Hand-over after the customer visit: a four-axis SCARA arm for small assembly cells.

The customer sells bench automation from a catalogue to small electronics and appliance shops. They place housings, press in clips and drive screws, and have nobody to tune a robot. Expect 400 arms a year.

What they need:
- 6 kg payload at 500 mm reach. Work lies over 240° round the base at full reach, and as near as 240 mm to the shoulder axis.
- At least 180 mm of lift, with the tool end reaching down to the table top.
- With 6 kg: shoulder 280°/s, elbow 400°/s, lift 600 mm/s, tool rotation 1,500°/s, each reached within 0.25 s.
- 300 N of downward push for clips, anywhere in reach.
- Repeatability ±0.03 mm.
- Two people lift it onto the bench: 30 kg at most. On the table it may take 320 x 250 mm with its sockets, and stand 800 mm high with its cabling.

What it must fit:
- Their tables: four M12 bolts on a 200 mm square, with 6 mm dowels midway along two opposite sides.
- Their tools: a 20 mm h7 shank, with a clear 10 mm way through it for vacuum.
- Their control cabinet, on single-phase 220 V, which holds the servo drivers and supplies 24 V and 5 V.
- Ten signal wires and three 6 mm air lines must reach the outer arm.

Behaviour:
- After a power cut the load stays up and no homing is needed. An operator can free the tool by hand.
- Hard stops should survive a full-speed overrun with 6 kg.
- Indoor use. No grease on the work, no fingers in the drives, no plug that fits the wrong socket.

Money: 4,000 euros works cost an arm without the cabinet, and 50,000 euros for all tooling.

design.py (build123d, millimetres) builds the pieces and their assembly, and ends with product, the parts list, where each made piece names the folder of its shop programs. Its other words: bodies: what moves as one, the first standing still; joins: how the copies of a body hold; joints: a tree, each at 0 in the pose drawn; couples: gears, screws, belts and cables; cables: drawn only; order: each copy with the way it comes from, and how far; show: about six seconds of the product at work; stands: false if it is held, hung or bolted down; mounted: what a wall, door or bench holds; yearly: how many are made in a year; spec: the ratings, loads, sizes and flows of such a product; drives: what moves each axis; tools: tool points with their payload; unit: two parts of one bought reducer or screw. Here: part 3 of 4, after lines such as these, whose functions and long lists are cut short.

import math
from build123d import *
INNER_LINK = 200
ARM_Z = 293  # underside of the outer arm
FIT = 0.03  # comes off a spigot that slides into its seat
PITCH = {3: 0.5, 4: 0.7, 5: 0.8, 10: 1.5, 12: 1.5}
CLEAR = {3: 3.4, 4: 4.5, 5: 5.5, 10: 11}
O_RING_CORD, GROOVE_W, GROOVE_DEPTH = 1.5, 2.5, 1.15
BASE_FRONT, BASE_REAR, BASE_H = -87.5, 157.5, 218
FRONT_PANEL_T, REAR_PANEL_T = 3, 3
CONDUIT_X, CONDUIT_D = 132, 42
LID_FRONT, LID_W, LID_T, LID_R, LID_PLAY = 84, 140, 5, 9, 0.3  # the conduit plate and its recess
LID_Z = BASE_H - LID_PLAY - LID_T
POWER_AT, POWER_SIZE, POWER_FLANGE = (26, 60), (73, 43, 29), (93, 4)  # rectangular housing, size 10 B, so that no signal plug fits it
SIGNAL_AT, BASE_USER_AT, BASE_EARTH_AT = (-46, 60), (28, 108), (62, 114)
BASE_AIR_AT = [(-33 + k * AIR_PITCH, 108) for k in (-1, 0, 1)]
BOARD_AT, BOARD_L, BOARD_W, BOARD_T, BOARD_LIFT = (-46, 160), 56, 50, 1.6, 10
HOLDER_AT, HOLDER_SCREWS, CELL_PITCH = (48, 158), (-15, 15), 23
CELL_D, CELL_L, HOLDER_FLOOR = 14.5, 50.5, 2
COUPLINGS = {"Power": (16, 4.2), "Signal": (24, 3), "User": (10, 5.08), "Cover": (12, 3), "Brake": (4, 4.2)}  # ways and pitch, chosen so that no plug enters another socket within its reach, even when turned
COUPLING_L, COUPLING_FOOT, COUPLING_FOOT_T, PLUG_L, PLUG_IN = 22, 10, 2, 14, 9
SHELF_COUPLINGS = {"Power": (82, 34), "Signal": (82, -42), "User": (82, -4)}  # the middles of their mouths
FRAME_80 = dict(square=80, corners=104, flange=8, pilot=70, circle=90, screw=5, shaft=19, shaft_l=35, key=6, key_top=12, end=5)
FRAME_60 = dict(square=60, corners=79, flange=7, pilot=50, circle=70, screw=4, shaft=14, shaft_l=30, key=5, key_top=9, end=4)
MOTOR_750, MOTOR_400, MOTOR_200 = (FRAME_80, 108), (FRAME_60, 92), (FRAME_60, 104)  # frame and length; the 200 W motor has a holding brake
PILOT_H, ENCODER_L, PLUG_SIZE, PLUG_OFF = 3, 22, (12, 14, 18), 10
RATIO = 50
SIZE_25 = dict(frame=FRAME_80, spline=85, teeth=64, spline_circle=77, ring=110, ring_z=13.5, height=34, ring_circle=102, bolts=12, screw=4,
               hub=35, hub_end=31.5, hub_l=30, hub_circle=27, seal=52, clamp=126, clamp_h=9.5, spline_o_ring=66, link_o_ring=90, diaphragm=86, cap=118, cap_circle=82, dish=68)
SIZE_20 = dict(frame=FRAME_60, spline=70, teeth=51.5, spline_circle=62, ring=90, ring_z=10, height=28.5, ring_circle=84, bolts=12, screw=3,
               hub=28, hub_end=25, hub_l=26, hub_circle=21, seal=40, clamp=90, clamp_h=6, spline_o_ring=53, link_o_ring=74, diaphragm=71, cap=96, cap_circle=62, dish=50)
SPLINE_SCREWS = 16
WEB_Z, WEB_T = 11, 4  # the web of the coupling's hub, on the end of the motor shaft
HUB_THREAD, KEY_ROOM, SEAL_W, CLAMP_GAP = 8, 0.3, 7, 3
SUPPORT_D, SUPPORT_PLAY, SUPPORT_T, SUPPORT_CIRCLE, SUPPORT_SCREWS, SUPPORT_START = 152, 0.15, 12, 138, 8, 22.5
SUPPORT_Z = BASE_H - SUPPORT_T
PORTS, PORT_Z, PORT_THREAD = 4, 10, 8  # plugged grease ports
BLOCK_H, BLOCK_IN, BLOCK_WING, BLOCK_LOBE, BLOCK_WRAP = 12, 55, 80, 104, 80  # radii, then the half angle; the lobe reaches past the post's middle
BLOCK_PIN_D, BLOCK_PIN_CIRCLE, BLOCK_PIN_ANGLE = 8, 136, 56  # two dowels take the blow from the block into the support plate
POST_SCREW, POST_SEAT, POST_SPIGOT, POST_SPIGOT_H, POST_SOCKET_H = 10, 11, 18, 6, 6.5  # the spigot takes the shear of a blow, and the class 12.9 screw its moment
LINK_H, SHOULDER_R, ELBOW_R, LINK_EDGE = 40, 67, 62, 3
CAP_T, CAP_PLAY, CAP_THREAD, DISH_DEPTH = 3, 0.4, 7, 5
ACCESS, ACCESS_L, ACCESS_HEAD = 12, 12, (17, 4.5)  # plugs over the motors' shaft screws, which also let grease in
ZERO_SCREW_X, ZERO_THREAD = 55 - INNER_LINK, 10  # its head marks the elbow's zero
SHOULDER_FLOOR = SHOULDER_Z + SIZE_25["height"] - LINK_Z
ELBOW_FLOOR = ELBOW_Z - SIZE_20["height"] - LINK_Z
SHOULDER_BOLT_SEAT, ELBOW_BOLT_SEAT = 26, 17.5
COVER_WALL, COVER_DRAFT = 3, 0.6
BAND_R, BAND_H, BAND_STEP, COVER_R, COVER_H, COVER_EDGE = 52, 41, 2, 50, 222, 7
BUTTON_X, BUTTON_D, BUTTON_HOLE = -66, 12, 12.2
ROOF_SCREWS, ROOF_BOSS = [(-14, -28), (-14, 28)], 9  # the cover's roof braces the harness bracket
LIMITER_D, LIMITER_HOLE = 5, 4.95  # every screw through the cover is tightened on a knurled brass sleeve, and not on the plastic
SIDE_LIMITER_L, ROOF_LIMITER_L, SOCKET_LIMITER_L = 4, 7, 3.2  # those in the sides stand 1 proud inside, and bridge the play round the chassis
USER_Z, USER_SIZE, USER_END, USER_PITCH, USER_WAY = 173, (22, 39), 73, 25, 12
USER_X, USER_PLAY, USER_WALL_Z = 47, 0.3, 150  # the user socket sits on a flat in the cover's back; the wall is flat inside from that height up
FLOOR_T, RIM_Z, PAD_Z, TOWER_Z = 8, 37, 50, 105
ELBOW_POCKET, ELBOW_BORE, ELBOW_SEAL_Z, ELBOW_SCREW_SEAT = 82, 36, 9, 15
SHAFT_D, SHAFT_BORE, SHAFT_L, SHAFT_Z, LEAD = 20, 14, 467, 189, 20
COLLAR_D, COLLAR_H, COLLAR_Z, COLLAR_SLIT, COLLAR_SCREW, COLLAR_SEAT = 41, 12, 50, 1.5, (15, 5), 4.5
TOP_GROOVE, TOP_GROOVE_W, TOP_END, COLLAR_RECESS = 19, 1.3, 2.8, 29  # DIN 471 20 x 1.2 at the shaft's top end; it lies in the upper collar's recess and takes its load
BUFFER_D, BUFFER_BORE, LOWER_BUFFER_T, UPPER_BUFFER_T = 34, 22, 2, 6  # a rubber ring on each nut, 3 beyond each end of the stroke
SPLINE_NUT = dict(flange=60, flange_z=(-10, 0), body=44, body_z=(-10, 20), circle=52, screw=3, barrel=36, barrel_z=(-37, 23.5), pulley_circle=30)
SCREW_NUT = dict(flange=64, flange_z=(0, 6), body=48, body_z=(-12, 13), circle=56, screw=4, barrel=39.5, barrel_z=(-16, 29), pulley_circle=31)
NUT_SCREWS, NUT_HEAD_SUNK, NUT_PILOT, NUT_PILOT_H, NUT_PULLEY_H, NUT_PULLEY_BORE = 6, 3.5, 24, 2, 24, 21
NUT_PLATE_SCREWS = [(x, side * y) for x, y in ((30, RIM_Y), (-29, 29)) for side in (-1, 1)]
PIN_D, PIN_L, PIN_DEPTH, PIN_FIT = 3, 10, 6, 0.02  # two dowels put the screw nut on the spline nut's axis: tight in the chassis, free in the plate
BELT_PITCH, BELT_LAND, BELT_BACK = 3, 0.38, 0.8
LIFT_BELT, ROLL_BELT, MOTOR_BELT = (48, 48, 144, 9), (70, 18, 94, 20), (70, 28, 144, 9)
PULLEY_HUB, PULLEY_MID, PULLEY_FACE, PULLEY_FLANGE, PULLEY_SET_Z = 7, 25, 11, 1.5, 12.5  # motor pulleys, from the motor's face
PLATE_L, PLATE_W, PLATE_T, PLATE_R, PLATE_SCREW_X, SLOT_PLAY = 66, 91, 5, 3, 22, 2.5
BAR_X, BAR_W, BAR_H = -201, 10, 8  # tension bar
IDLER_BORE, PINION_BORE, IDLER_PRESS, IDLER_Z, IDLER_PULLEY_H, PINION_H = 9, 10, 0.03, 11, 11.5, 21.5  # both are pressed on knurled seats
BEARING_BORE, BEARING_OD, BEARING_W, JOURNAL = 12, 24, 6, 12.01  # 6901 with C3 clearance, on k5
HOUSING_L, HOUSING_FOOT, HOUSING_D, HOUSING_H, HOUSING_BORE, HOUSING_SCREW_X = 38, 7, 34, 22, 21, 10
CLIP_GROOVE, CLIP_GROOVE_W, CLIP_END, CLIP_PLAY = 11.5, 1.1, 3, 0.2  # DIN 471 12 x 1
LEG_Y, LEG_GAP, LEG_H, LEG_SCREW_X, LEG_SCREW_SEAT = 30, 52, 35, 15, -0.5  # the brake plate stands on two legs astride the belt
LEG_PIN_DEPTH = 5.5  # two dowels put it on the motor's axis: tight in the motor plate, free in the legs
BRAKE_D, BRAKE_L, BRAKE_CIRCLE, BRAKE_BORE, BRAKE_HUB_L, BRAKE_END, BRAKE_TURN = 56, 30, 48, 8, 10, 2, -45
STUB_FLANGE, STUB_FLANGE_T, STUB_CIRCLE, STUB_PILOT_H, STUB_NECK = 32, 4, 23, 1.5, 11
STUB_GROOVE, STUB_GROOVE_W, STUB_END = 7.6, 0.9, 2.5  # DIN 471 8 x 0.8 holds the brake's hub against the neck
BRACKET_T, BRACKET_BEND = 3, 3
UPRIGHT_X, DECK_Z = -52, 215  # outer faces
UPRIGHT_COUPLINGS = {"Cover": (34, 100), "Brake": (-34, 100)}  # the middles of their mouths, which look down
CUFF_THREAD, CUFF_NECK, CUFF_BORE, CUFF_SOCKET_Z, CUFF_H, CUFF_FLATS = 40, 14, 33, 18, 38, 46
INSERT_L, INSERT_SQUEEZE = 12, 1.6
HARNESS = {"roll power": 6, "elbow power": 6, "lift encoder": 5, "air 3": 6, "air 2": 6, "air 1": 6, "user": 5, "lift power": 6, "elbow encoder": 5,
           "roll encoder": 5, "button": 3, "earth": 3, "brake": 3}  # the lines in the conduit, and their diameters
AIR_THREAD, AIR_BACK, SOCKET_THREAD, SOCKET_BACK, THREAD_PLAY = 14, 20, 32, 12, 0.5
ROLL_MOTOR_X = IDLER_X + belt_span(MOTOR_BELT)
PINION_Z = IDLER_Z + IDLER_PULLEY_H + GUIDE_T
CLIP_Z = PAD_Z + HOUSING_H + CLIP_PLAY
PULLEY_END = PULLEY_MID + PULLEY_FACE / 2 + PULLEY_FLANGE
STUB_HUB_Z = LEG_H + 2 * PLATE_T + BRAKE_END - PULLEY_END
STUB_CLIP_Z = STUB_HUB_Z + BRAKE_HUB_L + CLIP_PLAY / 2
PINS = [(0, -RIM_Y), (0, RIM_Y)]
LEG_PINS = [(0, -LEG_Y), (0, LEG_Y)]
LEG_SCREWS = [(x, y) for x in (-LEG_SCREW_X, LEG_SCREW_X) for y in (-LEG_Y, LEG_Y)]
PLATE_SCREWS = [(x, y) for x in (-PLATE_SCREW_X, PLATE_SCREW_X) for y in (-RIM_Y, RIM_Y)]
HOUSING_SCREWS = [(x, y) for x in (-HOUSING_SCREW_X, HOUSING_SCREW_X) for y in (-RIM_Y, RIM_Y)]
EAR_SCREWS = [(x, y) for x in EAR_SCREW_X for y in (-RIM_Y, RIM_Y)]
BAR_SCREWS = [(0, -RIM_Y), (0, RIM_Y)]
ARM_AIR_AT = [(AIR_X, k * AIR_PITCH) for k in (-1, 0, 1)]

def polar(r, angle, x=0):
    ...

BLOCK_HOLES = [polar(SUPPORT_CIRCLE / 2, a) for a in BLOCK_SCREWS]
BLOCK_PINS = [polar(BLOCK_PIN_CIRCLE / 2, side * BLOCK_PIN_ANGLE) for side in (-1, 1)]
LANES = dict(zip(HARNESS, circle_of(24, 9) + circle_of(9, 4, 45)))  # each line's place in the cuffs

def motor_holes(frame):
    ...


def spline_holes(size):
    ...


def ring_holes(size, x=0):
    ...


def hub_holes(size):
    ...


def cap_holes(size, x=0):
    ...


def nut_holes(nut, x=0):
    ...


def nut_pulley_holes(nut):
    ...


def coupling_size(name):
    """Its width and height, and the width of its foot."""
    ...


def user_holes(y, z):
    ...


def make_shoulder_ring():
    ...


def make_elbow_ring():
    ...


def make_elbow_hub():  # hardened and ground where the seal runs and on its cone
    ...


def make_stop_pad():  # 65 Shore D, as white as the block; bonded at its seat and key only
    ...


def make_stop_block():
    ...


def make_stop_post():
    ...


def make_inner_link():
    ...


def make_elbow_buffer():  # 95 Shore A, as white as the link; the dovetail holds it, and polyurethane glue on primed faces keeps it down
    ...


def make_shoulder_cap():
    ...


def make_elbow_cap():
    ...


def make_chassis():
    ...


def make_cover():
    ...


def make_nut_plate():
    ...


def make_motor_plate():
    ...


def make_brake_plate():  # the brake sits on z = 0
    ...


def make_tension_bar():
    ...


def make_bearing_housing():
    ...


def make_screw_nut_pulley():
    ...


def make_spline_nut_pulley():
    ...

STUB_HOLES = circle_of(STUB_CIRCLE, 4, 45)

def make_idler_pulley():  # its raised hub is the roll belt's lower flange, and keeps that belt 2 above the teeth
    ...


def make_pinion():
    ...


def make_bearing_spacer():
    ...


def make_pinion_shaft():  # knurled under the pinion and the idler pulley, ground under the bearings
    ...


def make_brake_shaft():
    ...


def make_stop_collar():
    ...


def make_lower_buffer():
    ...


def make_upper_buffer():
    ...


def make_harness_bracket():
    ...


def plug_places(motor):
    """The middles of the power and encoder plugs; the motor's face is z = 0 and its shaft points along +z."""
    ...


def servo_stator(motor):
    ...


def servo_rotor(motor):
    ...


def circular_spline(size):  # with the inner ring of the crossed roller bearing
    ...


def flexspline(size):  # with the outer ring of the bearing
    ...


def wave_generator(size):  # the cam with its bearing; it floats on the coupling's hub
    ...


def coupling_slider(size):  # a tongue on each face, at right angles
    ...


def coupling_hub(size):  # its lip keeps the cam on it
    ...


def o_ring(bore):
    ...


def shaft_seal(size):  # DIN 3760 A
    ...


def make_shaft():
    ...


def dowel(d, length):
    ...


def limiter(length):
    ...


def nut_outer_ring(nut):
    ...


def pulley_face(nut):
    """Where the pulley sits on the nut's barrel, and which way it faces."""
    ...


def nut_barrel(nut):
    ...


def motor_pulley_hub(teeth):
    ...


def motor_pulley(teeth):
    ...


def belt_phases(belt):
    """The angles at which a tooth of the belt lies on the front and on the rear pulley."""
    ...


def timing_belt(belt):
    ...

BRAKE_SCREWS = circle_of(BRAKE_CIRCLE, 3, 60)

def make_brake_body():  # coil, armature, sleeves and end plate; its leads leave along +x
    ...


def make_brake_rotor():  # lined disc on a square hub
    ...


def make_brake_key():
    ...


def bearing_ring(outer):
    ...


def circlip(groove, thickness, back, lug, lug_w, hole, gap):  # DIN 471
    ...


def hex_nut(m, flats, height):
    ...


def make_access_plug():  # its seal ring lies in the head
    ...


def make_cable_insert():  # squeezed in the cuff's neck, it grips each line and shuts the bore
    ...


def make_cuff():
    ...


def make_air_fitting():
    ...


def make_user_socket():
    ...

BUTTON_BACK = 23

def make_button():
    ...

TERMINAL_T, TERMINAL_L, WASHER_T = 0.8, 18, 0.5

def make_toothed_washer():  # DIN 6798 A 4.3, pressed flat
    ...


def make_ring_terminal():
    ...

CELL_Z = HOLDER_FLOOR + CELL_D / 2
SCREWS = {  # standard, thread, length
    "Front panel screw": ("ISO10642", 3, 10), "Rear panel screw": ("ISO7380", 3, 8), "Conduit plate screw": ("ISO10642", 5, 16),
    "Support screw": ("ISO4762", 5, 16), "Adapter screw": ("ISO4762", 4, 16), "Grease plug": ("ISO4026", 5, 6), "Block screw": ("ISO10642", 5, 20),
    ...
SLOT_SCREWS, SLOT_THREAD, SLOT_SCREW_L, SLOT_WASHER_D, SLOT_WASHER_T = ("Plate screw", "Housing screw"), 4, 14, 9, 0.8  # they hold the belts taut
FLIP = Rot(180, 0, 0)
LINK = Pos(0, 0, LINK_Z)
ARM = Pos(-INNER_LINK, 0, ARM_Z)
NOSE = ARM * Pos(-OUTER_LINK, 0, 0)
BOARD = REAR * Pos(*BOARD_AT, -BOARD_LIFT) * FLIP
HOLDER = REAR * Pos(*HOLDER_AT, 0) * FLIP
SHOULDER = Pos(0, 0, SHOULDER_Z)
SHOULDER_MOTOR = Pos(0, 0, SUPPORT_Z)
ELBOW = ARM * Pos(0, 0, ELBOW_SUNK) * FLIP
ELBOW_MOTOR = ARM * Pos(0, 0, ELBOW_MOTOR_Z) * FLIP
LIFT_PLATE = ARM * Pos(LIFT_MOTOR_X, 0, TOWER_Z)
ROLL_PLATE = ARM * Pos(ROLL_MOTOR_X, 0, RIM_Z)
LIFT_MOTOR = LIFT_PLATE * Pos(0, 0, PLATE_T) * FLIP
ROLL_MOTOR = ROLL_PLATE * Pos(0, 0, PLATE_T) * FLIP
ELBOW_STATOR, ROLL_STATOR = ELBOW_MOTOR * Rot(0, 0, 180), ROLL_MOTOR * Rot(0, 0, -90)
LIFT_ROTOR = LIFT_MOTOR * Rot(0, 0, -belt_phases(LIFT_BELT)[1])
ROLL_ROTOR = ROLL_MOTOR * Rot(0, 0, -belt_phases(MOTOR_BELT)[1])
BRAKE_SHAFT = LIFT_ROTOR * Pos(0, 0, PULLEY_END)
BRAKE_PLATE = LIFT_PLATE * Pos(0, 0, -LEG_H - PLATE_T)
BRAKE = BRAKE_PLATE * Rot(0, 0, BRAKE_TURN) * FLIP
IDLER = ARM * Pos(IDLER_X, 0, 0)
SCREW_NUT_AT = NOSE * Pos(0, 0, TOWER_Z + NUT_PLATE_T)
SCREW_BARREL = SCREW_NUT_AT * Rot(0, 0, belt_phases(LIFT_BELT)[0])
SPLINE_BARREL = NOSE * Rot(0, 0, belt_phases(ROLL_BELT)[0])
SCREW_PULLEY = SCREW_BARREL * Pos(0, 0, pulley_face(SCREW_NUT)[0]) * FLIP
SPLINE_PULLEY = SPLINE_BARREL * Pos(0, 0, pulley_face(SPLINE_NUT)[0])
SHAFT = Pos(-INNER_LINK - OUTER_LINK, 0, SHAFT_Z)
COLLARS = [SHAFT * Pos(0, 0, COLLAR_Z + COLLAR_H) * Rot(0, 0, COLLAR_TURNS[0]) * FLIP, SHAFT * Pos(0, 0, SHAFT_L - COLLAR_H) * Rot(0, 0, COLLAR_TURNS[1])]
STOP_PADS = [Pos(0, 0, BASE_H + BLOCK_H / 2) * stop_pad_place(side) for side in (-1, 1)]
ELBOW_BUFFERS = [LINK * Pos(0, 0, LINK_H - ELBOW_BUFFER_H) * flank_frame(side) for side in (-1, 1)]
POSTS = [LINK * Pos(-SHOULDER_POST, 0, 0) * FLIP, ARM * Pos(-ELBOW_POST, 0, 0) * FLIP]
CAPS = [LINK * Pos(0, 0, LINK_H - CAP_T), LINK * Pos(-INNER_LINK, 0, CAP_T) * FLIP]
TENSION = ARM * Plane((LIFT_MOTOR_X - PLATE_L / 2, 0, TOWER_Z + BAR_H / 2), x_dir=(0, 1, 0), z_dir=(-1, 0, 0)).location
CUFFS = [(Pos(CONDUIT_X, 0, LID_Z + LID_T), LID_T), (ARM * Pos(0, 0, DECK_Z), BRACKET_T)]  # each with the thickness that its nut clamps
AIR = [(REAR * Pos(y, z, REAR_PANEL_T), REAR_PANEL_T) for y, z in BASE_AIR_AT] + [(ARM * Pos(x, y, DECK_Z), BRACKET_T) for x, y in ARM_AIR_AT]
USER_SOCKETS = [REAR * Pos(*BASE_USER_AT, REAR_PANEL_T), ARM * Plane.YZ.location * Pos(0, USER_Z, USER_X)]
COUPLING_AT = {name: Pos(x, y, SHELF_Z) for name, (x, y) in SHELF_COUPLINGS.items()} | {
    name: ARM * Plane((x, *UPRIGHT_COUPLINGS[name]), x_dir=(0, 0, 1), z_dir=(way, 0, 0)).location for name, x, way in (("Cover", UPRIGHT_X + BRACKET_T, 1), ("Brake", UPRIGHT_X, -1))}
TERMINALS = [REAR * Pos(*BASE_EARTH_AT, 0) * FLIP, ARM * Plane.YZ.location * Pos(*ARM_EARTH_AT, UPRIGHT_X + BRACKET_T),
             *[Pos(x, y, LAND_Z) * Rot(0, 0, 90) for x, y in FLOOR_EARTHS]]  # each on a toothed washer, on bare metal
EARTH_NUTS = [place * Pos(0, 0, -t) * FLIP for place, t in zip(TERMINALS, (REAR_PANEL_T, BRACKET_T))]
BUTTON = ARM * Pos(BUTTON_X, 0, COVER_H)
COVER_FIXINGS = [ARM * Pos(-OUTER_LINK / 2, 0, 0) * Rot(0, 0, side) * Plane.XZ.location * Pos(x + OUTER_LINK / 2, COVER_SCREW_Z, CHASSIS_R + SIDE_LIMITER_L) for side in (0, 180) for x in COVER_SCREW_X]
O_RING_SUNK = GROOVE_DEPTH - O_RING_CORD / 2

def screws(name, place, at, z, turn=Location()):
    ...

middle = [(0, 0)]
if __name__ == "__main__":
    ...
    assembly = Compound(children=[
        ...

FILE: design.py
        SHOULDER_MOTOR * servo_stator(MOTOR_750),  # Shoulder motor-1
        SHOULDER_MOTOR * servo_rotor(MOTOR_750),  # Shoulder rotor-1
        *screws("Shoulder motor screw", SHOULDER_MOTOR, motor_holes(FRAME_80), -FRAME_80["flange"], FLIP),  # Shoulder motor screw
        SHOULDER * Pos(0, 0, SIZE_25["ring_z"] - SIZE_25["clamp_h"]) * make_shoulder_ring(),  # Shoulder ring-1
        Pos(0, 0, BASE_H) * make_stop_block(),  # Stop block-1
        *screws("Block screw", Pos(0, 0, BASE_H), BLOCK_HOLES, BLOCK_H - 0.05),  # Block screw
        *[Pos(x, y, SUPPORT_Z) * dowel(BLOCK_PIN_D, SUPPORT_T + BLOCK_H) for x, y in BLOCK_PINS],  # Block dowel
        *[place * make_stop_pad() for place in STOP_PADS],  # Stop pad

        LINK * make_inner_link(),  # Inner link-1
        *[place * make_elbow_buffer() for place in ELBOW_BUFFERS],  # Elbow buffer
        LINK * Pos(0, 0, SHOULDER_FLOOR + O_RING_SUNK) * o_ring(SIZE_25["link_o_ring"]),  # Shoulder O-ring-1
        LINK * Pos(-INNER_LINK, 0, ELBOW_FLOOR - O_RING_SUNK) * o_ring(SIZE_20["link_o_ring"]),  # Elbow O-ring-1
        *screws("Shoulder bolt", LINK, ring_holes(SIZE_25), SHOULDER_BOLT_SEAT),  # Shoulder bolt
        *screws("Elbow bolt", LINK, ring_holes(SIZE_20, -INNER_LINK), ELBOW_BOLT_SEAT, FLIP),  # Elbow bolt
        *[place * Pos(0, 0, -DISH_DEPTH) * make_access_plug() for place in CAPS],  # Access plug
        CAPS[0] * make_shoulder_cap(),  # Shoulder cap-1
        CAPS[1] * make_elbow_cap(),  # Elbow cap-1
        *[screw for place, size in zip(CAPS, (SIZE_25, SIZE_20)) for screw in screws("Cap screw", place, cap_holes(size), CAP_T - 0.04)],  # Cap screw
        *[place * make_stop_post() for place in POSTS],  # Stop post
        *[screw for place in POSTS for screw in screws("Post screw", place, middle, POST_SEAT)],  # Post screw
        *screws("Zero screw", LINK, [(ZERO_SCREW_X, 0)], LINK_H),  # Zero screw

        ELBOW * circular_spline(SIZE_20),  # Elbow circular spline-1
        ELBOW * flexspline(SIZE_20),  # Elbow flexspline-1
        ELBOW * wave_generator(SIZE_20),  # Elbow wave generator-1
        ELBOW * coupling_slider(SIZE_20),  # Elbow coupling slider-1
        ELBOW * coupling_hub(SIZE_20),  # Elbow coupling hub-1
        ELBOW * Pos(0, 0, SIZE_20["ring_z"] - SIZE_20["clamp_h"]) * make_elbow_ring(),  # Elbow ring-1
        ELBOW * Pos(0, 0, WEB_Z) * make_elbow_hub(),  # Elbow hub-1
        *screws("Elbow hub screw", ELBOW, hub_holes(SIZE_20), WEB_Z + WEB_T),  # Elbow hub screw
        *screws("Elbow shaft screw", ELBOW, middle, WEB_Z + WEB_T),  # Elbow shaft screw
        ARM * make_chassis(),  # Chassis-1
        ELBOW * Pos(0, 0, -O_RING_SUNK) * o_ring(SIZE_20["spline_o_ring"]),  # Chassis O-ring-1
        ARM * Pos(0, 0, ELBOW_SEAL_Z + SEAL_W) * FLIP * shaft_seal(SIZE_20),  # Elbow seal-1
        *screws("Elbow spline screw", ARM, spline_holes(SIZE_20), ELBOW_SCREW_SEAT),  # Elbow spline screw
        ELBOW_STATOR * servo_stator(MOTOR_400),  # Elbow motor-1
        ELBOW_MOTOR * servo_rotor(MOTOR_400),  # Elbow rotor-1
        *screws("Elbow motor screw", ELBOW_MOTOR, motor_holes(FRAME_60), -FRAME_60["flange"], FLIP),  # Elbow motor screw

        NOSE * nut_outer_ring(SPLINE_NUT),  # Spline nut ring-1
        SPLINE_BARREL * nut_barrel(SPLINE_NUT),  # Spline nut-1
        *screws("Spline nut screw", NOSE, nut_holes(SPLINE_NUT), SPLINE_NUT["flange_z"][0] + NUT_HEAD_SUNK, FLIP),  # Spline nut screw
        SPLINE_PULLEY * make_spline_nut_pulley(),  # Spline nut pulley-1
        *screws("Pulley screw", SPLINE_PULLEY, nut_pulley_holes(SPLINE_NUT), NUT_PULLEY_H),  # Pulley screw
        NOSE * Pos(0, 0, PINION_Z + PINION_H / 2) * timing_belt(ROLL_BELT),  # Roll belt-1
        IDLER * Pos(0, 0, PAD_Z) * make_bearing_housing(),  # Bearing housing-1
        *screws("Housing screw", IDLER, HOUSING_SCREWS, PAD_Z + HOUSING_FOOT),  # Housing screw
        *[IDLER * Pos(0, 0, z) * bearing_ring(True) for z in (PAD_Z, PAD_Z + HOUSING_H - BEARING_W)],  # Bearing outer ring
        *[IDLER * Pos(0, 0, z) * bearing_ring(False) for z in (PAD_Z, PAD_Z + HOUSING_H - BEARING_W)],  # Bearing inner ring
        IDLER * Pos(0, 0, PAD_Z + BEARING_W) * make_bearing_spacer(),  # Bearing spacer-1
        IDLER * make_pinion_shaft(),  # Pinion shaft-1
        IDLER * Pos(0, 0, PINION_Z) * Rot(0, 0, belt_phases(ROLL_BELT)[1]) * make_pinion(),  # Pinion-1
        IDLER * Pos(0, 0, CLIP_Z) * circlip(CLIP_GROOVE, 1, 1.8, 3.3, 3.4, 1.7, 3.3),  # Circlip-1
        IDLER * Pos(0, 0, IDLER_Z) * Rot(0, 0, belt_phases(MOTOR_BELT)[0]) * make_idler_pulley(),  # Idler pulley-1
        IDLER * Pos(0, 0, RIM_Z + PLATE_T - PULLEY_MID) * timing_belt(MOTOR_BELT),  # Motor belt-1
        *[place * make_motor_plate() for place in (ROLL_PLATE, LIFT_PLATE)],  # Motor plate
        *[screw for place in (ROLL_PLATE, LIFT_PLATE) for screw in screws("Plate screw", place, PLATE_SCREWS, PLATE_T)],  # Plate screw
        ROLL_STATOR * servo_stator(MOTOR_200),  # Roll motor-1
        ROLL_ROTOR * servo_rotor(MOTOR_200),  # Roll rotor-1
        ROLL_ROTOR * motor_pulley(MOTOR_BELT[1]),  # Roll motor pulley-1
        *[screw for place in (ROLL_MOTOR, LIFT_MOTOR) for screw in screws("Motor screw", place, motor_holes(FRAME_60), -FRAME_60["flange"], FLIP)],  # Motor screw
        *[screw for place in (ROLL_ROTOR, LIFT_ROTOR) for screw in screws("Set screw", place * Plane.XZ.location, [(0, PULLEY_SET_Z)], (FRAME_60["shaft"] - FIT) / 2 + SCREWS["Set screw"][2])],  # Set screw

        *[NOSE * Pos(x, y, TOWER_Z - PIN_DEPTH) * dowel(PIN_D, PIN_L) for x, y in PINS],  # Dowel
        NOSE * Pos(0, 0, TOWER_Z) * make_nut_plate(),  # Nut plate-1
        *screws("Nut plate screw", SCREW_NUT_AT, NUT_PLATE_SCREWS, 0),  # Nut plate screw
        SCREW_NUT_AT * nut_outer_ring(SCREW_NUT),  # Screw nut ring-1
        SCREW_BARREL * nut_barrel(SCREW_NUT),  # Screw nut-1
        *screws("Screw nut screw", SCREW_NUT_AT, nut_holes(SCREW_NUT), SCREW_NUT["flange_z"][1]),  # Screw nut screw
        SCREW_PULLEY * make_screw_nut_pulley(),  # Screw nut pulley-1
        *screws("Pulley screw", SCREW_PULLEY, nut_pulley_holes(SCREW_NUT), NUT_PULLEY_H),  # Pulley screw
        NOSE * Pos(0, 0, TOWER_Z + PLATE_T - PULLEY_MID) * timing_belt(LIFT_BELT),  # Lift belt-1
        LIFT_MOTOR * servo_stator(MOTOR_400),  # Lift motor-1
        LIFT_ROTOR * servo_rotor(MOTOR_400),  # Lift rotor-1
        LIFT_ROTOR * motor_pulley(LIFT_BELT[1]),  # Lift motor pulley-1
        BRAKE_SHAFT * make_brake_shaft(),  # Brake shaft-1
        *screws("Brake shaft screw", BRAKE_SHAFT, STUB_HOLES, STUB_FLANGE_T),  # Brake shaft screw
        BRAKE_SHAFT * make_brake_key(),  # Brake key-1
        *[LIFT_PLATE * Pos(x, y, -LEG_PIN_DEPTH) * dowel(PIN_D, PIN_L) for x, y in LEG_PINS],  # Brake dowel
        BRAKE_PLATE * make_brake_plate(),  # Brake plate-1
        *screws("Brake plate screw", BRAKE_PLATE, LEG_SCREWS, LEG_SCREW_SEAT, FLIP),  # Brake plate screw
        BRAKE * make_brake_body(),  # Brake-1
        BRAKE_SHAFT * Pos(0, 0, STUB_HUB_Z) * make_brake_rotor(),  # Brake rotor-1
        BRAKE_SHAFT * Pos(0, 0, STUB_CLIP_Z) * circlip(STUB_GROOVE, 0.8, 1.5, 3.2, 2.4, 1.2, 1.8),  # Brake circlip-1
        *screws("Brake screw", BRAKE, BRAKE_SCREWS, BRAKE_L),  # Brake screw
        ARM * Pos(BAR_X, 0, TOWER_Z) * make_tension_bar(),  # Tension bar-1
        *screws("Bar screw", ARM * Pos(BAR_X, 0, TOWER_Z), BAR_SCREWS, BAR_H),  # Bar screw
        *screws("Tension screw", TENSION, middle, SCREWS["Tension screw"][2]),  # Tension screw
        SHAFT * make_shaft(),  # Shaft-1
        SHAFT * Pos(0, 0, SHAFT_L - TOP_END) * circlip(TOP_GROOVE, 1.2, 2.6, 4, 4, 2, 3.6),  # Shaft circlip-1
        SPLINE_BARREL * Pos(0, 0, SPLINE_NUT["barrel_z"][0] - LOWER_BUFFER_T) * make_lower_buffer(),  # Lower buffer-1
        SCREW_BARREL * Pos(0, 0, SCREW_NUT["barrel_z"][1]) * make_upper_buffer(),  # Upper buffer-1
        *[place * make_stop_collar() for place in COLLARS],  # Stop collar
        *[screw for place in COLLARS for screw in screws("Collar screw", place * Plane.XZ.location, [COLLAR_SCREW], COLLAR_SEAT)],  # Collar screw

        ARM * make_harness_bracket(),  # Harness bracket-1
        *screws("Bracket screw", ARM, EAR_SCREWS, RIM_Z + BRACKET_T),  # Bracket screw
        *[place * make_cuff() for place, _ in CUFFS],  # Conduit cuff
        CUFFS[0][0] * Pos(0, 0, -CUFF_NECK) * make_cable_insert(),  # Cable insert-1
        CUFFS[1][0] * Pos(0, 0, INSERT_L - CUFF_NECK) * Rot(0, 180, 0) * make_cable_insert(),  # Cable insert-2
        *[place * Pos(0, 0, -t) * FLIP * hex_nut(CUFF_THREAD, 46, 5) for place, t in CUFFS],  # Cuff nut
        *[place * make_air_fitting() for place, _ in AIR],  # Air fitting
        *[place * Pos(0, 0, -t) * FLIP * hex_nut(AIR_THREAD, 17, 4) for place, t in AIR],  # Air fitting nut
        *[place * make_user_socket() for place in USER_SOCKETS],  # User socket
        *[screw for place in USER_SOCKETS for screw in screws("Socket screw", place, user_holes(0, 0), 7)],  # Socket screw
        *[USER_SOCKETS[1] * Pos(x, y, 0) * limiter(SOCKET_LIMITER_L) for x, y in user_holes(0, 0)],  # Socket limiter
        *[USER_SOCKETS[1] * Pos(x, y, -SOCKET_LIMITER_L) * FLIP * hex_nut(3, 5.5, 2.4) for x, y in user_holes(0, 0)],  # User socket nut
        *[place * make_toothed_washer() for place in TERMINALS + EARTH_NUTS],  # Earth washer
        *[place * Pos(0, 0, WASHER_T) * make_ring_terminal() for place in TERMINALS],  # Earth terminal
        *[screw for place in TERMINALS for screw in screws("Earth screw", place, middle, WASHER_T + TERMINAL_T)],  # Earth screw
        *[place * Pos(0, 0, WASHER_T) * hex_nut(4, 7, 3.2) for place in EARTH_NUTS],  # Earth nut
        ARM * make_cover(),  # Cover-1
        *[place * limiter(SIDE_LIMITER_L) for place in COVER_FIXINGS],  # Side limiter
        *[screw for place in COVER_FIXINGS for screw in screws("Cover screw", place, middle, 0)],  # Cover screw
        *[ARM * Pos(x, y, COVER_H) * limiter(ROOF_LIMITER_L) for x, y in ROOF_SCREWS],  # Roof limiter
        *screws("Roof screw", ARM, ROOF_SCREWS, COVER_H),  # Roof screw
        BUTTON * make_button(),  # Brake button-1
        BUTTON * Pos(0, 0, -COVER_WALL) * FLIP * hex_nut(BUTTON_D, 14, 3),  # Button nut-1
    ])


# The product

def many(name, last, first=1):
    return [f"{name}-{k}" for k in range(first, last + 1)]


def one(*names):
    return [f"{name}-1" for name in names]


def made(name, material, finish):
    return {name: {"folder": name.lower().replace(" ", "_"), "material": material, "finish": finish}}


def bought(name, sold_as, material, finish, grams, threads=(), **more):
    return {name: {"bought": sold_as, "material": material, "finish": finish, "grams": grams, **({"threads": list(threads)} if threads else {}), **more}}


def threads(m, z0, z1, at=((0, 0),), male=False, pitch=None):
    return [{"male": male, "d": m, "pitch": pitch or PITCH[m], "from": [x, y, z0], "to": [x, y, z1]} for x, y in at]


def servo(joint, motor, watts, torque, grams, more=""):
    frame = motor[0]
    name = f"AC servo motor {watts} W, {torque} N m, 3000 rpm (5000 at most), 220 V, flange {frame['square']}, absolute encoder{more} ({joint.lower()})"
    return (bought(f"{joint} motor", name, "aluminium 6061", "black paint", round(0.75 * grams))
            | bought(f"{joint} rotor", name, "steel C45", "bright steel", round(0.25 * grams), threads(frame["end"], frame["shaft_l"], frame["shaft_l"] - 15)))


def reducer(joint, size, number, torque, grams):
    name = f"strain wave reducer, hat unit {number} with crossed roller bearing and Oldham coupling, {RATIO} to 1, {torque} N m"
    return (bought(f"{joint} circular spline", name, "alloy steel", "grey steel", round(0.4 * grams), threads(size["screw"], 0, 3 * size["screw"], spline_holes(size)))
            | bought(f"{joint} flexspline", name, "alloy steel", "blackened steel", round(0.46 * grams))
            | bought(f"{joint} wave generator", name, "alloy steel", "bright steel", round(0.07 * grams))
            | bought(f"{joint} coupling slider", name, "alloy steel", "bright steel", round(0.015 * grams))
            | bought(f"{joint} coupling hub", name, "alloy steel", "bright steel", round(0.055 * grams)))

def coupling_pieces(name):
    ways, pitch = COUPLINGS[name]
    rating = f"{ways} ways in two rows at {pitch} mm, keyed, latched, " + ("600 V, 9 A" if name == "Power" else "250 V, 5 A")
    return (bought(f"{name} coupling", f"wire-to-wire connector, socket with mounting foot, {rating}", "PA6", "#e8e4d4 plastic", 2 + ways // 2)
            | bought(f"{name} plug", f"wire-to-wire connector, plug, {rating}", "PA6", "#e8e4d4 plastic", 1 + ways // 3))


def rotary_nut(name, nut, grams):
    face, way = pulley_face(nut)
    return (bought(f"{name} ring", SCREW_SPLINE, "bearing steel", "bright steel", round(0.45 * grams))
            | bought(name, SCREW_SPLINE, "bearing steel", "bright steel", round(0.55 * grams), threads(4, face, face - way * 8, nut_pulley_holes(nut))))


def belt_piece(name, belt):
    sold_as = f"timing belt 3GT, round teeth at 3 mm, {belt[3]} wide, endless, {belt[2] * BELT_PITCH} long, {belt[2]} teeth"
    return bought(name, sold_as, "rubber", "black rubber", round(belt[2] * belt[3] / 150))


def limiter_piece(name, length):
    return bought(name, f"compression limiter for M3, knurled brass, {LIMITER_D} x {CLEAR[3]} x {length}", "brass", "nickel", round(0.09 * length, 1))


def slot_screw_piece(name):
    return bought(name, f"socket cap screw M{SLOT_THREAD}x{SLOT_SCREW_L} with captive plain washer {SLOT_WASHER_D} x {SLOT_WASHER_T}, ISO 10644", "steel", "blackened steel", 2.7,
                  threads(SLOT_THREAD, 0, SLOT_WASHER_T - SLOT_SCREW_L, male=True))


def pulley_piece(name, teeth, grams, more=()):
    set_screw = {"male": False, "d": 4, "pitch": PITCH[4], "from": [0, -FRAME_60["shaft"] / 2, PULLEY_SET_Z], "to": [0, -motor_pulley_hub(teeth) / 2, PULLEY_SET_Z]}
    return bought(name, f"timing pulley 3GT, {teeth} teeth, 9 mm belt, bore 14, keyway" + ", four M3 in its face" * bool(more), "aluminium 6061", "aluminium", grams, [set_screw, *more])


SCREW_SPLINE = f"ball screw spline {SHAFT_D} x {LEAD}, hollow, {SHAFT_L} long, with rotary screw nut and rotary spline nut"
BRAKE_NAME = "spring-applied brake 1 N m, 24 V 9 W, bore 8, square hub, 56 x 30, pilot 55 h7"
WHITE, CAST, BAR, SHEET = "#f4f4f2 paint", "aluminium A356", "aluminium 6061-T6", "aluminium 5052-H32"
BLACK_SCREWS = ("Front panel screw", "Cover screw", "Grease plug")
PIECES = (
    made("Base", CAST, WHITE) | made("Front panel", SHEET, WHITE) | made("Rear panel", "steel DC01", WHITE) | made("Conduit plate", SHEET, WHITE)
    | made("Battery board", "FR4", "green plastic") | made("Support plate", BAR, WHITE) | made("Adapter ring", BAR, "#17181a paint")
    | made("Shoulder ring", "steel C45", "blackened steel") | made("Elbow ring", "steel C45", "blackened steel")
    | made("Shoulder hub", "steel C45", "bright steel") | made("Elbow hub", "steel C45", "bright steel")
    | made("Stop block", "mild steel S235", WHITE) | made("Stop post", "brass C360", "brass") | made("Plug bracket", "steel DC01", "zinc steel")
    | made("Stop pad", "TPU", "#f4f4f2 plastic") | made("Lower buffer", "rubber NBR", "black rubber") | made("Upper buffer", "rubber NBR", "black rubber")
    | made("Inner link", CAST, WHITE) | made("Shoulder cap", SHEET, WHITE) | made("Elbow cap", SHEET, WHITE) | made("Elbow buffer", "TPU", "#f4f4f2 plastic")
    | made("Chassis", CAST, WHITE) | made("Cover", "ABS V0", "#f4f4f2 plastic")
    | made("Nut plate", BAR, "aluminium") | made("Motor plate", "mild steel S235", "zinc steel") | made("Brake plate", BAR, "aluminium")
    | made("Tension bar", "mild steel S235", "zinc steel") | made("Bearing housing", BAR, "aluminium") | made("Bearing spacer", "free-cutting steel 11SMnPb30", "blackened steel")
    | made("Screw nut pulley", BAR, "aluminium") | made("Spline nut pulley", BAR, "aluminium") | made("Idler pulley", BAR, "aluminium")
    | made("Pinion", BAR, "aluminium") | made("Pinion shaft", "steel C45", "bright steel") | made("Brake shaft", "steel C45", "blackened steel")
    | made("Stop collar", "stainless steel 303", "stainless steel") | made("Harness bracket", "mild steel S235", "zinc steel")
    | servo("Shoulder", MOTOR_750, 750, 2.4, 2400) | servo("Elbow", MOTOR_400, 400, 1.27, 1200) | servo("Lift", MOTOR_400, 400, 1.27, 1200)
    | servo("Roll", MOTOR_200, 200, 0.64, 1250, ", holding brake 0.64 N m, 24 V")
    | reducer("Shoulder", SIZE_25, 25, 39, 1310) | reducer("Elbow", SIZE_20, 20, 25, 810)
    | bought("Shaft", SCREW_SPLINE, "bearing steel", "bright steel", 520) | rotary_nut("Spline nut", SPLINE_NUT, 520) | rotary_nut("Screw nut", SCREW_NUT, 390)
    | belt_piece("Lift belt", LIFT_BELT) | belt_piece("Roll belt", ROLL_BELT) | belt_piece("Motor belt", MOTOR_BELT)
    | pulley_piece("Roll motor pulley", MOTOR_BELT[1], 32) | pulley_piece("Lift motor pulley", LIFT_BELT[1], 72, threads(3, PULLEY_END, PULLEY_END - 8, STUB_HOLES))
    | bought("Brake", BRAKE_NAME, "mild steel S235", "zinc steel", 305) | bought("Brake rotor", BRAKE_NAME, "steel C45", "blackened steel", 25)
    | bought("Brake key", "round-ended key 2 x 2 x 8, DIN 6885 A", "steel C45", "bright steel", 0.2)
    | bought("Board standoff", "female-female hexagon standoff M3 x 10, 5.5 across flats, brass", "brass", "brass", 1.6, threads(3, 0, BOARD_LIFT))
    | bought("Access plug", "hexagon socket screw plug M12x1.5 with NBR seal ring", "steel", "zinc steel", 15, threads(ACCESS, 0, -ACCESS_L, male=True))
    | bought("Cable insert", "slit multi-hole sealing and strain relief insert 33 x 12, nbr", "rubber", "black rubber", 9) | {"Earth nut": {"bought": "ISO4032 M4"}}
    | {"Bearing outer ring": {"bought": "BEARING 6901"}, "Bearing inner ring": {"bought": "BEARING 6901"}}
    | bought("Circlip", "shaft circlip DIN 471 12 x 1, groove 11.5 x 1.1", "spring steel", "blackened spring steel", 0.5)
    | bought("Brake circlip", "shaft circlip DIN 471 8 x 0.8, groove 7.6 x 0.9", "spring steel", "blackened spring steel", 0.2)
    | bought("Shaft circlip", "shaft circlip DIN 471 20 x 1.2, groove 19 x 1.3", "spring steel", "blackened spring steel", 1.3)
    | bought("Earth washer", "serrated lock washer DIN 6798 A 4.3", "spring steel", "zinc steel", 0.1)
    | {name: {"bought": f"ISO2338 {PIN_D}x{PIN_L}"} for name in ("Dowel", "Brake dowel")} | {"Block dowel": {"bought": f"ISO2338 {BLOCK_PIN_D}x{SUPPORT_T + BLOCK_H}"}}
    | limiter_piece("Side limiter", SIDE_LIMITER_L) | limiter_piece("Roof limiter", ROOF_LIMITER_L) | limiter_piece("Socket limiter", SOCKET_LIMITER_L) | {"User socket nut": {"bought": "ISO4032 M3"}}
    | {piece: entry for name in COUPLINGS for piece, entry in coupling_pieces(name).items()}
    | {name: {"bought": f"ORING {bore}x{O_RING_CORD}", "material": "rubber NBR"} for name, bore in (
        ("Adapter O-ring", SIZE_25["spline_o_ring"]), ("Shoulder O-ring", SIZE_25["link_o_ring"]), ("Chassis O-ring", SIZE_20["spline_o_ring"]), ("Elbow O-ring", SIZE_20["link_o_ring"]))}
    | bought("Shoulder seal", "rotary shaft seal 35 x 52 x 7, type A, nbr", "rubber", "black rubber", 18) | bought("Elbow seal", "rotary shaft seal 28 x 40 x 7, type A, nbr", "rubber", "black rubber", 10)
    | bought("Conduit cuff", "swivel conduit fitting M40x1.5 for 42 mm conduit", "PA6", "black plastic", 45, threads(CUFF_THREAD, 0, -CUFF_NECK, male=True, pitch=1.5))
    | bought("Cuff nut", "conduit lock nut M40x1.5, 46 across flats", "brass", "nickel", 26.5, threads(CUFF_THREAD, 0, 5, pitch=1.5))
    | bought("Air fitting", "push-in bulkhead fitting M14x1, 6 mm tube, 10 bar", "brass", "brass", 30, threads(AIR_THREAD, 0, 4 - AIR_BACK, male=True, pitch=1))
    | bought("Air fitting nut", "hex lock nut M14x1, 17 across flats, 4 high", "brass", "brass", 3, threads(AIR_THREAD, 0, 4, pitch=1))
    | bought("Power socket", "heavy-duty rectangular connector, size 10 B, bulkhead housing, 18 pins and earth, keyed, 500 V, 16 A", "PA6", "black plastic", 130)
    | bought("Signal socket", "circular connector M32, 19 pins, panel, keyed, shielded, 60 V, 3 A", "PA6", "black plastic", 50, threads(SOCKET_THREAD, 0, -SOCKET_BACK, male=True, pitch=1.5))
    | bought("Socket nut", "connector lock nut M32x1.5, 36 across flats", "brass", "nickel", 11, threads(SOCKET_THREAD, 0, 4, pitch=1.5))
    | bought("User socket", "D-sub HD 15 connector in a panel hood with metal sleeves in its screw holes, 30 V, 2 A", "ABS", "#f4f4f2 plastic", 25)
    | bought("Brake button", "flush push button M12, momentary, 24 V, 2 A", "stainless steel 304", "stainless steel", 6, threads(BUTTON_D, 0, -12, male=True, pitch=0.75))
    | bought("Button nut", "hex lock nut M12x0.75, 14 across flats, 3 high", "brass", "nickel", 1, threads(BUTTON_D, 0, 3, pitch=0.75))
    | bought("Earth terminal", "insulated crimp ring terminal for M4, 1.5 mm2", "copper", "tin", 0.8)
    | bought("Cell holder", "battery holder 2 x AA, separate leads with keyed plugs", "PP", "black plastic", 12)
    | bought("Lithium cell", "primary lithium thionyl chloride cell ER14505, 3.6 V, 2.4 Ah", "steel", "#5b3f9a plastic", 18)
    | {piece: entry for name in SLOT_SCREWS for piece, entry in slot_screw_piece(name).items()}
    | {name: {"bought": f"{standard} M{m}x{length}", **({"finish": "blackened steel"} if name in BLACK_SCREWS else {})} for name, (standard, m, length) in SCREWS.items()})

# The harness. Lines lie side by side in the conduit, each at its own place in the 33 mm bore of the cuffs.
CONDUIT_WAY = [  # body, x, z, and the heading in degrees from +x
    ("base", CONDUIT_X, 380, 90), ("base", 108, 527, 111), ("inner link", 17, 657, 140), ("inner link", -105, 703, 180), ("inner link", -185, 655, 243), ("inner link", -INNER_LINK, 585, 270)]
LOOP_R = 20
RISE, FALL, FORWARD, BACK = [0, 0, 1], [0, 0, -1], [-1, 0, 0], [1, 0, 0]


def in_conduit(out, y, past=0):
    """From cuff to cuff, so far toward the outside of the arch and to the side."""
    way = [("base", CONDUIT_X, LID_Z + LID_T + CUFF_SOCKET_Z - past, 90), *CONDUIT_WAY, ("outer arm", -INNER_LINK, ARM_Z + DECK_Z + CUFF_SOCKET_Z - past, 270)]
    return [[body, [x + out * math.sin(math.radians(a)), y, z - out * math.cos(math.radians(a))], [math.cos(math.radians(a)), 0, math.sin(math.radians(a))]] for body, x, z, a in way]


def on_arm(x, y, z, heading):
    return ["outer arm", [x - INNER_LINK, y, z + ARM_Z], heading]


def plug(place, motor, k, side):
    """Where a cable meets plug k of a motor: on its outer side or on its rear end."""
    x, y, z = plug_places(motor)[k]
    return list((place * (Pos(x + PLUG_SIZE[0] / 2, y, z) if side else Pos(x, y, z - PLUG_SIZE[2] / 2))).position)


def from_panel(at, depth, dy=0, dz=0):
    return ["base", [BASE_REAR + REAR_PANEL_T - depth, at[0] + dy, at[1] + dz], FORWARD]


def on_coupling(name, end, across, heading):
    """Where a lead meets the back of a coupling's socket or plug."""
    x = COUPLING_L if end == "socket" else -PLUG_L
    return ["base" if name in SHELF_COUPLINGS else "outer arm", list((COUPLING_AT[name] * Pos(x, across, COUPLING_FOOT_T + coupling_size(name)[1] / 2)).position), heading]


def service_loop(start):
    """A half round forward and up, whose slack lets the rear panel be drawn out and unplugged."""
    x, y, z = start[1]
    return [start, ["base", [x - LOOP_R, y, z + LOOP_R], RISE], ["base", [x, y, z + 2 * LOOP_R], BACK]]


def harness_line(name, finish, start, *end):
    """From its start in the base up through the conduit to its end in the outer arm."""
    out, y = LANES[name]
    return {"d": HARNESS[name], "finish": finish, "through": [*start, ["base", [CONDUIT_X + out, y, BASE_H - 35], RISE], *in_conduit(out, y, CUFF_SOCKET_Z + CUFF_NECK), *end]}


def plugged_line(name, finish, coupling, across, *end):
    start = service_loop(on_coupling(coupling, "plug", across, FORWARD))
    return harness_line(name, finish, [*start, ["base", [108 + LANES[name][0] / 2, start[0][1][1] / 2, 125], [0.5, -start[0][1][1] / 100, 0.8]]], *end)


def air_tube(name, start, end):
    """It has a loop behind the rear panel, and hangs in a half round between the upper cuff and its fitting."""
    (x0, y0), (x1, y1), z = (-LANES[name][0], LANES[name][1]), end, DECK_Z - AIR_BACK
    span = math.hypot(x1 - x0, y1 - y0)
    return harness_line(name, AIR_TUBE, [from_panel(start, AIR_BACK), ["base", [96, 0.8 * start[0], start[1] + 24], RISE]], on_arm(x0, y0, z, FALL),
                        on_arm((x0 + x1) / 2, (y0 + y1) / 2, z - span / 2, [(x1 - x0) / span, (y1 - y0) / span, 0]), on_arm(x1, y1, z, RISE))


def cover_lead(d, across, y, *end):
    """It hangs in a loop beside the elbow motor and lies in a fold above it. Some 380 long, it is still slack when the cover is lifted 150 to be unplugged."""
    return {"d": d, "finish": "grey rubber", "through": [on_coupling("Cover", "plug", across, FALL), on_arm(-18, y, 60, BACK), on_arm(6, y, 86, RISE), on_arm(6, y, 125, RISE), *end]}


def on_board(x, y):
    return ["base", list((BOARD * Pos(x, y, BOARD_T + 7)).position), FORWARD]


POWER, SIGNAL, EARTH, AIR_TUBE = "#e07818 rubber", "#2f8f4a rubber", "#b9c92b rubber", "#2f6fd0 plastic"
CELL_PLUGS, ENCODER_PLUGS = [(-7, 17), (7, 17)], [(x, -15) for x in (-13.5, -4.5, 4.5, 13.5)]
BRAKE_LEAD = list((BRAKE * Pos(BRAKE_D / 2, 0, BRAKE_L / 2)).position)
EARTH_LEADS = [list((place * Pos(0, TERMINAL_L, WASHER_T + 2.4)).position) for place in TERMINALS]

# Supply, all from the controller in its own cabinet:
#   220 V three-phase from four servo drivers, by the power socket (16 A a pin); one orange cable each. Every driver is limited to what its gearing bears:
#     shoulder: motor 4.8 A, limited to 5.2 A peak (98 N m through 50 to 1 at 75%) and 2.1 A rms (39 N m);
#     elbow: motor 2.8 A, limited to 3.3 A peak (56 N m) and 1.5 A rms (25 N m);
#     lift: motor 2.8 A, limited to 7.8 A peak (1000 N), and to 2.3 A (300 N) while the arm presses; roll: motor 1.6 A, limited to 3.1 A peak (12 N m).
#   24 V, 0.7 A from the brake output, by the power socket: to the lift brake by its own lead, to the roll motor's brake in that motor's cable.
#   The button on the cover asks the controller to free both brakes, by the signal socket.
#   5 V, 0.15 A for each encoder, with its serial pair, by the signal socket; one green cable each.
#   3.6 V, 0.1 mA from two lithium cells, each through its own diode on the battery board; four leads join the encoder cables at the signal socket.
#   24 V, 2 A user wires (ten) between the two white sockets, and three 6 mm air tubes between the bulkhead fittings.
#   Earth from the power socket to the base and to the rear panel, from the base on to the outer arm, and in each motor's cable.
#   The conduit's lines end in the power, signal and user plugs behind the rear panel; in the outer arm each motor, the lift brake and the cover have their own plugs.
#   The controller fuses each supply. Its two-channel stop circuit lets the drivers brake at their limits, and then cuts them and the brake output (stop category 1).
#   A driver that is cut, or loses the mains, shorts its motor's windings (dynamic brake). Near the ends of its range each axis is held to a speed from which that stops it.
CABLES = [
    {"d": CONDUIT_D, "finish": "black plastic", "through": in_conduit(0, 0)},
    {"d": 7, "finish": POWER, "through": [from_panel(POWER_AT, SOCKET_BACK, 18, 8), ["base", [118, 67, 140], RISE], ["base", [106, 44, 168], [-0.45, -0.9, 0]], ["base", [86, 18, 148], [-0.55, -0.45, -0.7]],
                                          ["base", plug(SHOULDER_MOTOR, MOTOR_750, 0, True), FORWARD]]},
    {"d": 5, "finish": SIGNAL, "through": [from_panel(SIGNAL_AT, SOCKET_BACK, -8, 6), ["base", [110, -68, 105], RISE], ["base", [75, -62, 165], [-0.6, 0.8, 0]], ["base", [70, -24, 130], [0, 0.5, -0.85]],
                                           ["base", plug(SHOULDER_MOTOR, MOTOR_750, 1, True), FORWARD]]},
    {"d": 9, "finish": POWER, "through": [from_panel(POWER_AT, SOCKET_BACK, 0, -3), on_coupling("Power", "socket", 0, FORWARD)]},
    {"d": 8, "finish": SIGNAL, "through": [from_panel(SIGNAL_AT, SOCKET_BACK, 0, -5), on_coupling("Signal", "socket", 0, FORWARD)]},
    {"d": 5, "finish": "grey rubber", "through": [from_panel(BASE_USER_AT, 0), from_panel(BASE_USER_AT, 8), ["base", [130, 10, 75], [0, -0.4, -0.9]], on_coupling("User", "socket", 0, FORWARD)]},
    plugged_line("elbow power", POWER, "Power", -3, on_arm(-36, PLUG_OFF, 124, FALL), ["outer arm", plug(ELBOW_STATOR, MOTOR_400, 0, False), FALL]),
    plugged_line("elbow encoder", SIGNAL, "Signal", -10, ["outer arm", plug(ELBOW_STATOR, MOTOR_400, 1, False), FALL]),
    plugged_line("lift power", POWER, "Power", -11, on_arm(UPRIGHT_X, -PLUG_OFF, 158, FORWARD), ["outer arm", plug(LIFT_MOTOR, MOTOR_400, 0, True), FORWARD]),
    plugged_line("lift encoder", SIGNAL, "Signal", 10, on_arm(UPRIGHT_X, 6, 160, FORWARD), ["outer arm", plug(LIFT_MOTOR, MOTOR_400, 1, True), FORWARD]),
    plugged_line("roll power", POWER, "Power", 5, on_arm(UPRIGHT_X, 15, 160, [-0.7, 0.7, -0.2]), on_arm(ROLL_MOTOR_X + PLUG_OFF, 36, 128, FALL),
                 ["outer arm", plug(ROLL_STATOR, MOTOR_200, 0, False), FALL]),
    plugged_line("roll encoder", SIGNAL, "Signal", 3, on_arm(UPRIGHT_X, 15, 169, [-0.93, 0.36, 0]), ["outer arm", plug(ROLL_STATOR, MOTOR_200, 1, False), FALL]),
    plugged_line("brake", "black rubber", "Power", 12, on_arm(UPRIGHT_X, -17, 160, [-0.85, -0.5, 0]), on_arm(-60, -34, 145, FALL), on_coupling("Brake", "socket", 0, FALL)),
    plugged_line("button", "grey rubber", "Signal", -4, on_arm(-42, 29, 150, FALL), on_coupling("Cover", "socket", 4, FALL)),
    plugged_line("user", "grey rubber", "User", 0, on_arm(-41, 37, 150, FALL), on_coupling("Cover", "socket", -3, FALL)),
    harness_line("earth", EARTH, [["base", EARTH_LEADS[2], FORWARD], ["base", [100, -20, 17], FORWARD], ["base", [44, -20, 55], RISE], ["base", [68, -20, 84], BACK]],
                 on_arm(-30, -28, 150, [-0.4, -0.4, -0.8]), on_arm(-45, -35, 100, FALL), ["outer arm", EARTH_LEADS[1], FALL]),
    {"d": 3, "finish": "black rubber", "through": [on_coupling("Brake", "plug", 0, FALL), on_arm(-80, -37, 62, [-0.95, 0, -0.3]), on_arm(-112, -34, 55, [-0.9, 0.2, -0.4]), ["outer arm", BRAKE_LEAD, [-0.7, 0.7, 0]]]},
    cover_lead(5, 3, 35, on_arm(20, 31, 166, [0.2, -0.1, 0.97]), on_arm(23, 0, 195, [0, -1, 0]), on_arm(20, -34, 162, FALL), on_arm(20, -34, 141, FALL), on_arm(21, -17, 123, [0, 1, 0]),
               on_arm(22, 0, 141, RISE), on_arm(22, 0, 154, RISE), on_arm(USER_X - 6, 0, USER_Z, BACK), on_arm(USER_X, 0, USER_Z, BACK)),
    cover_lead(3, -5, 41, on_arm(9, 41, 178, RISE), on_arm(-2, 41, 189, FORWARD), on_arm(-13, 41, 178, FALL), on_arm(-13, 41, 143, FALL), on_arm(-24, 41, 132, FORWARD), on_arm(-35, 41, 143, RISE),
               on_arm(-35, 41, 163, RISE), on_arm(UPRIGHT_X, 41, 180, FORWARD), on_arm(BUTTON_X, 20, 180, [0, -1, 0]), on_arm(BUTTON_X, 0, COVER_H - BUTTON_BACK, RISE)),
    {"d": 3, "finish": EARTH, "through": [from_panel(POWER_AT, SOCKET_BACK, 26, -6), ["base", [105, 70, 38], FALL], ["base", [92, 40, 18], [0, -1, 0]], ["base", EARTH_LEADS[3], BACK]]},
    {"d": 3, "finish": EARTH, "through": [from_panel(POWER_AT, SOCKET_BACK, 26, 0), ["base", [134, 55, 71], RISE], ["base", [144, 59, 84], [0.9, 0.2, 0.3]], ["base", EARTH_LEADS[0], RISE]]},
    *map(air_tube, ("air 1", "air 2", "air 3"), BASE_AIR_AT, ARM_AIR_AT),
    *[{"d": 2, "finish": "red rubber", "through": [on_board(x, y), ["base", [105, 0, HOLDER_AT[1] + y], [0, 1, 0]], ["base", list((HOLDER * Pos(side * CELL_PITCH / 2, -CELL_L / 2 - 1, CELL_Z + 2.8)).position), BACK]]}
      for side, (x, y) in zip((-1, 1), [(x, -y) for x, y in CELL_PLUGS])],
    *[{"d": 2, "finish": "red rubber", "through": [on_board(x, y), ["base", [118 + x / 3, -44, 95], FALL], from_panel(SIGNAL_AT, SOCKET_BACK, 4 + x / 3, 8)[:2] + [BACK]]} for x, y in [(x, -y) for x, y in ENCODER_PLUGS]],
]


def put(names, way=None, travel=None, **more):
    return {"put": [names] if isinstance(names, str) else names, **({"from": way, "travel": travel} if way else {}), **more}


def group(name, way, travel, *parts):
    return [{"group": name, "steps": list(parts)}, put("@" + name, way, travel)]


def unit(joint):
    return one(f"{joint} circular spline", f"{joint} flexspline", f"{joint} wave generator", f"{joint} coupling slider", f"{joint} coupling hub")


def coupling_screws(name):
    k = 2 * list(COUPLING_AT).index(name)
    return many("Coupling screw", k + 2, k + 1)


def heading(place):
    return list((place * Pos(0, 0, 1)).position - place.position)


ORDER = [
    put("Base-1"), put(many("Earth washer", 4, 3), RISE, 10), put(many("Earth terminal", 4, 3), RISE, 10), put(many("Earth screw", 4, 3), RISE, 20),
    *group("shoulder drive", RISE, 150,
           put(unit("Shoulder")), put("Shoulder hub-1", FALL, 30), put(many("Shoulder hub screw", 4), RISE, 40), put("Shoulder ring-1", FALL, 50),
           *group("adapter", FALL, 40, put("Adapter ring-1"), put("Shoulder seal-1", FALL, 15), put("Adapter O-ring-1", RISE, 10),
                  *[put(name, [*polar(1, k * 360 / PORTS), 0], 12) for k, name in enumerate(many("Grease plug", PORTS))]),
           put(many("Shoulder spline screw", SPLINE_SCREWS), FALL, 30), put("Support plate-1", FALL, 20), put(many("Adapter screw", SUPPORT_SCREWS), FALL, 30),
           put(one("Shoulder motor", "Shoulder rotor"), FALL, 50), put(many("Shoulder motor screw", 4), FALL, 120), put("Shoulder shaft screw-1", RISE, 40)),
    put(many("Support screw", SUPPORT_SCREWS), RISE, 70),
    *group("stop", BACK, 160, put("Stop block-1"), put(many("Stop pad", 2), RISE, 15)), put(many("Block dowel", 2), RISE, 60), put(many("Block screw", 3), RISE, 60),
    *group("link", RISE, 30, put("Inner link-1"), put(many("Elbow buffer", 2), RISE, 20),
           put("Shoulder O-ring-1", FALL, 30), put("Elbow O-ring-1", RISE, 30), put("Stop post-1", FALL, 15), put("Post screw-1", FALL, 50), put("Zero screw-1", RISE, 15)),
    put(many("Shoulder bolt", SIZE_25["bolts"]), RISE, 55), put("Access plug-1", RISE, 25), put("Shoulder cap-1", RISE, 10), put(many("Cap screw", 3), RISE, 15),
    *group("elbow drive", RISE, 30,
           put("Chassis-1"), put("Elbow seal-1", RISE, 40), put("Chassis O-ring-1", FALL, 10),
           *group("elbow reducer", FALL, 30, put(unit("Elbow")), put("Elbow hub-1", RISE, 30), put(many("Elbow hub screw", 4), FALL, 35), put("Elbow ring-1", RISE, 40)),
           put(many("Elbow spline screw", SPLINE_SCREWS), RISE, 50), put(one("Elbow motor", "Elbow rotor"), RISE, 60), put(many("Elbow motor screw", 4), RISE, 110),
           put("Elbow shaft screw-1", FALL, 40), put("Stop post-2", FALL, 15), put("Post screw-2", FALL, 50)),
    put(many("Elbow bolt", SIZE_20["bolts"]), FALL, 50), put("Access plug-2", FALL, 25), put("Elbow cap-1", FALL, 10), put(many("Cap screw", 6, 4), FALL, 15),
    put(one("Spline nut ring", "Spline nut"), FALL, 35), put(many("Spline nut screw", NUT_SCREWS), FALL, 60), put("Lower buffer-1", FALL, 10),
    put("Spline nut pulley-1", RISE, 100), put(many("Pulley screw", 4), RISE, 100),
    *group("roll drive", RISE, 110,
           put(one("Roll motor", "Roll rotor")), put("Motor plate-1", FALL, 40), put(many("Motor screw", 4), RISE, 120), put("Roll motor pulley-1", FALL, 35),
           put("Set screw-1", heading(ROLL_ROTOR * Plane.XZ.location), 15), put("Motor belt-1", in_place="threaded")),  # the endless belt is slipped over the pulley's flange
    *group("idler", RISE, 110,  # each bearing is pressed by the ring that is tight; a sleeve backs the upper inner ring while the shaft goes in
           put("Bearing housing-1"), put(["Bearing outer ring-2", "Bearing inner ring-2"], RISE, 15),
           *group("pinion", FALL, 35, put("Pinion shaft-1"), put("Roll belt-1", FALL, 40), put("Pinion-1", FALL, 40), put("Idler pulley-1", FALL, 20),
                  put(one("Bearing outer ring", "Bearing inner ring"), RISE, 30), put("Bearing spacer-1", RISE, 25)), put("Circlip-1", RISE, 10)),
    put(many("Housing screw", 4), RISE, 80), put(many("Plate screw", 4), RISE, 120),  # each is pulled back with a spring balance while its screws are tightened
    *group("lift drive", RISE, 90,
           put(one("Lift motor", "Lift rotor")), *group("lift motor plate", FALL, 40, put("Motor plate-2"), put(many("Brake dowel", 2), FALL, 10)),
           put(many("Motor screw", 8, 5), RISE, 110), put("Lift motor pulley-1", FALL, 35),
           put("Set screw-2", heading(LIFT_ROTOR * Plane.XZ.location), 20), put("Lift belt-1", in_place="threaded"),  # the endless belt is slipped over the pulley's flange
           *group("stub", FALL, 10, put("Brake shaft-1"), put("Brake key-1", heading(BRAKE_SHAFT * Plane.YZ.location), 10)), put(many("Brake shaft screw", 4), FALL, 35),
           put("Brake plate-1", FALL, 60), put(many("Brake plate screw", 4), FALL, 55),
           put(one("Brake", "Brake rotor"), FALL, 25), put(many("Brake screw", 3), FALL, 45), put("Brake circlip-1", FALL, 25)),
    put(many("Dowel", 2), RISE, 15), put("Nut plate-1", RISE, 20), put(many("Nut plate screw", 4), RISE, 30),
    *group("screw", RISE, 260, put(one("Shaft", "Screw nut ring", "Screw nut")), put("Screw nut pulley-1", FALL, 220), put(many("Pulley screw", 8, 5), FALL, 40)),
    put(many("Screw nut screw", NUT_SCREWS), RISE, 30), put("Upper buffer-1", RISE, 230),
    *group("tensioner", RISE, 20, put("Tension bar-1"), put("Tension screw-1", FORWARD, 25)), put(many("Bar screw", 2), RISE, 30), put(many("Plate screw", 8, 5), RISE, 110),
    *group("harness", RISE, 200,  # it comes with the conduit and its lines, whose lower end is still free
           put("Harness bracket-1"), put("Earth washer-2", BACK, 10), put("Earth terminal-2", BACK, 10), put("Earth screw-2", BACK, 15), put("Earth washer-6", FORWARD, 10), put("Earth nut-2", FORWARD, 10),
           put("Conduit cuff-2", RISE, 20), put("Cuff nut-2", FALL, 20), put("Cable insert-2", FALL, 15),
           put(many("Air fitting", 6, 4), RISE, 30), *[put(name, FALL, 25) for name in many("Air fitting nut", 6, 4)],
           put("Brake coupling-1", FORWARD, 10), put(coupling_screws("Brake"), FORWARD, 15)),
    put(many("Bracket screw", 4), RISE, 30), put("Cover coupling-1", [0, 1, 0], 30), put(coupling_screws("Cover"), BACK, 15),
    *[put(f"{name} plug-1", path=[[0, 0, -12], [0, math.copysign(40, y), 0]]) for name, (y, _) in UPRIGHT_COUPLINGS.items()],
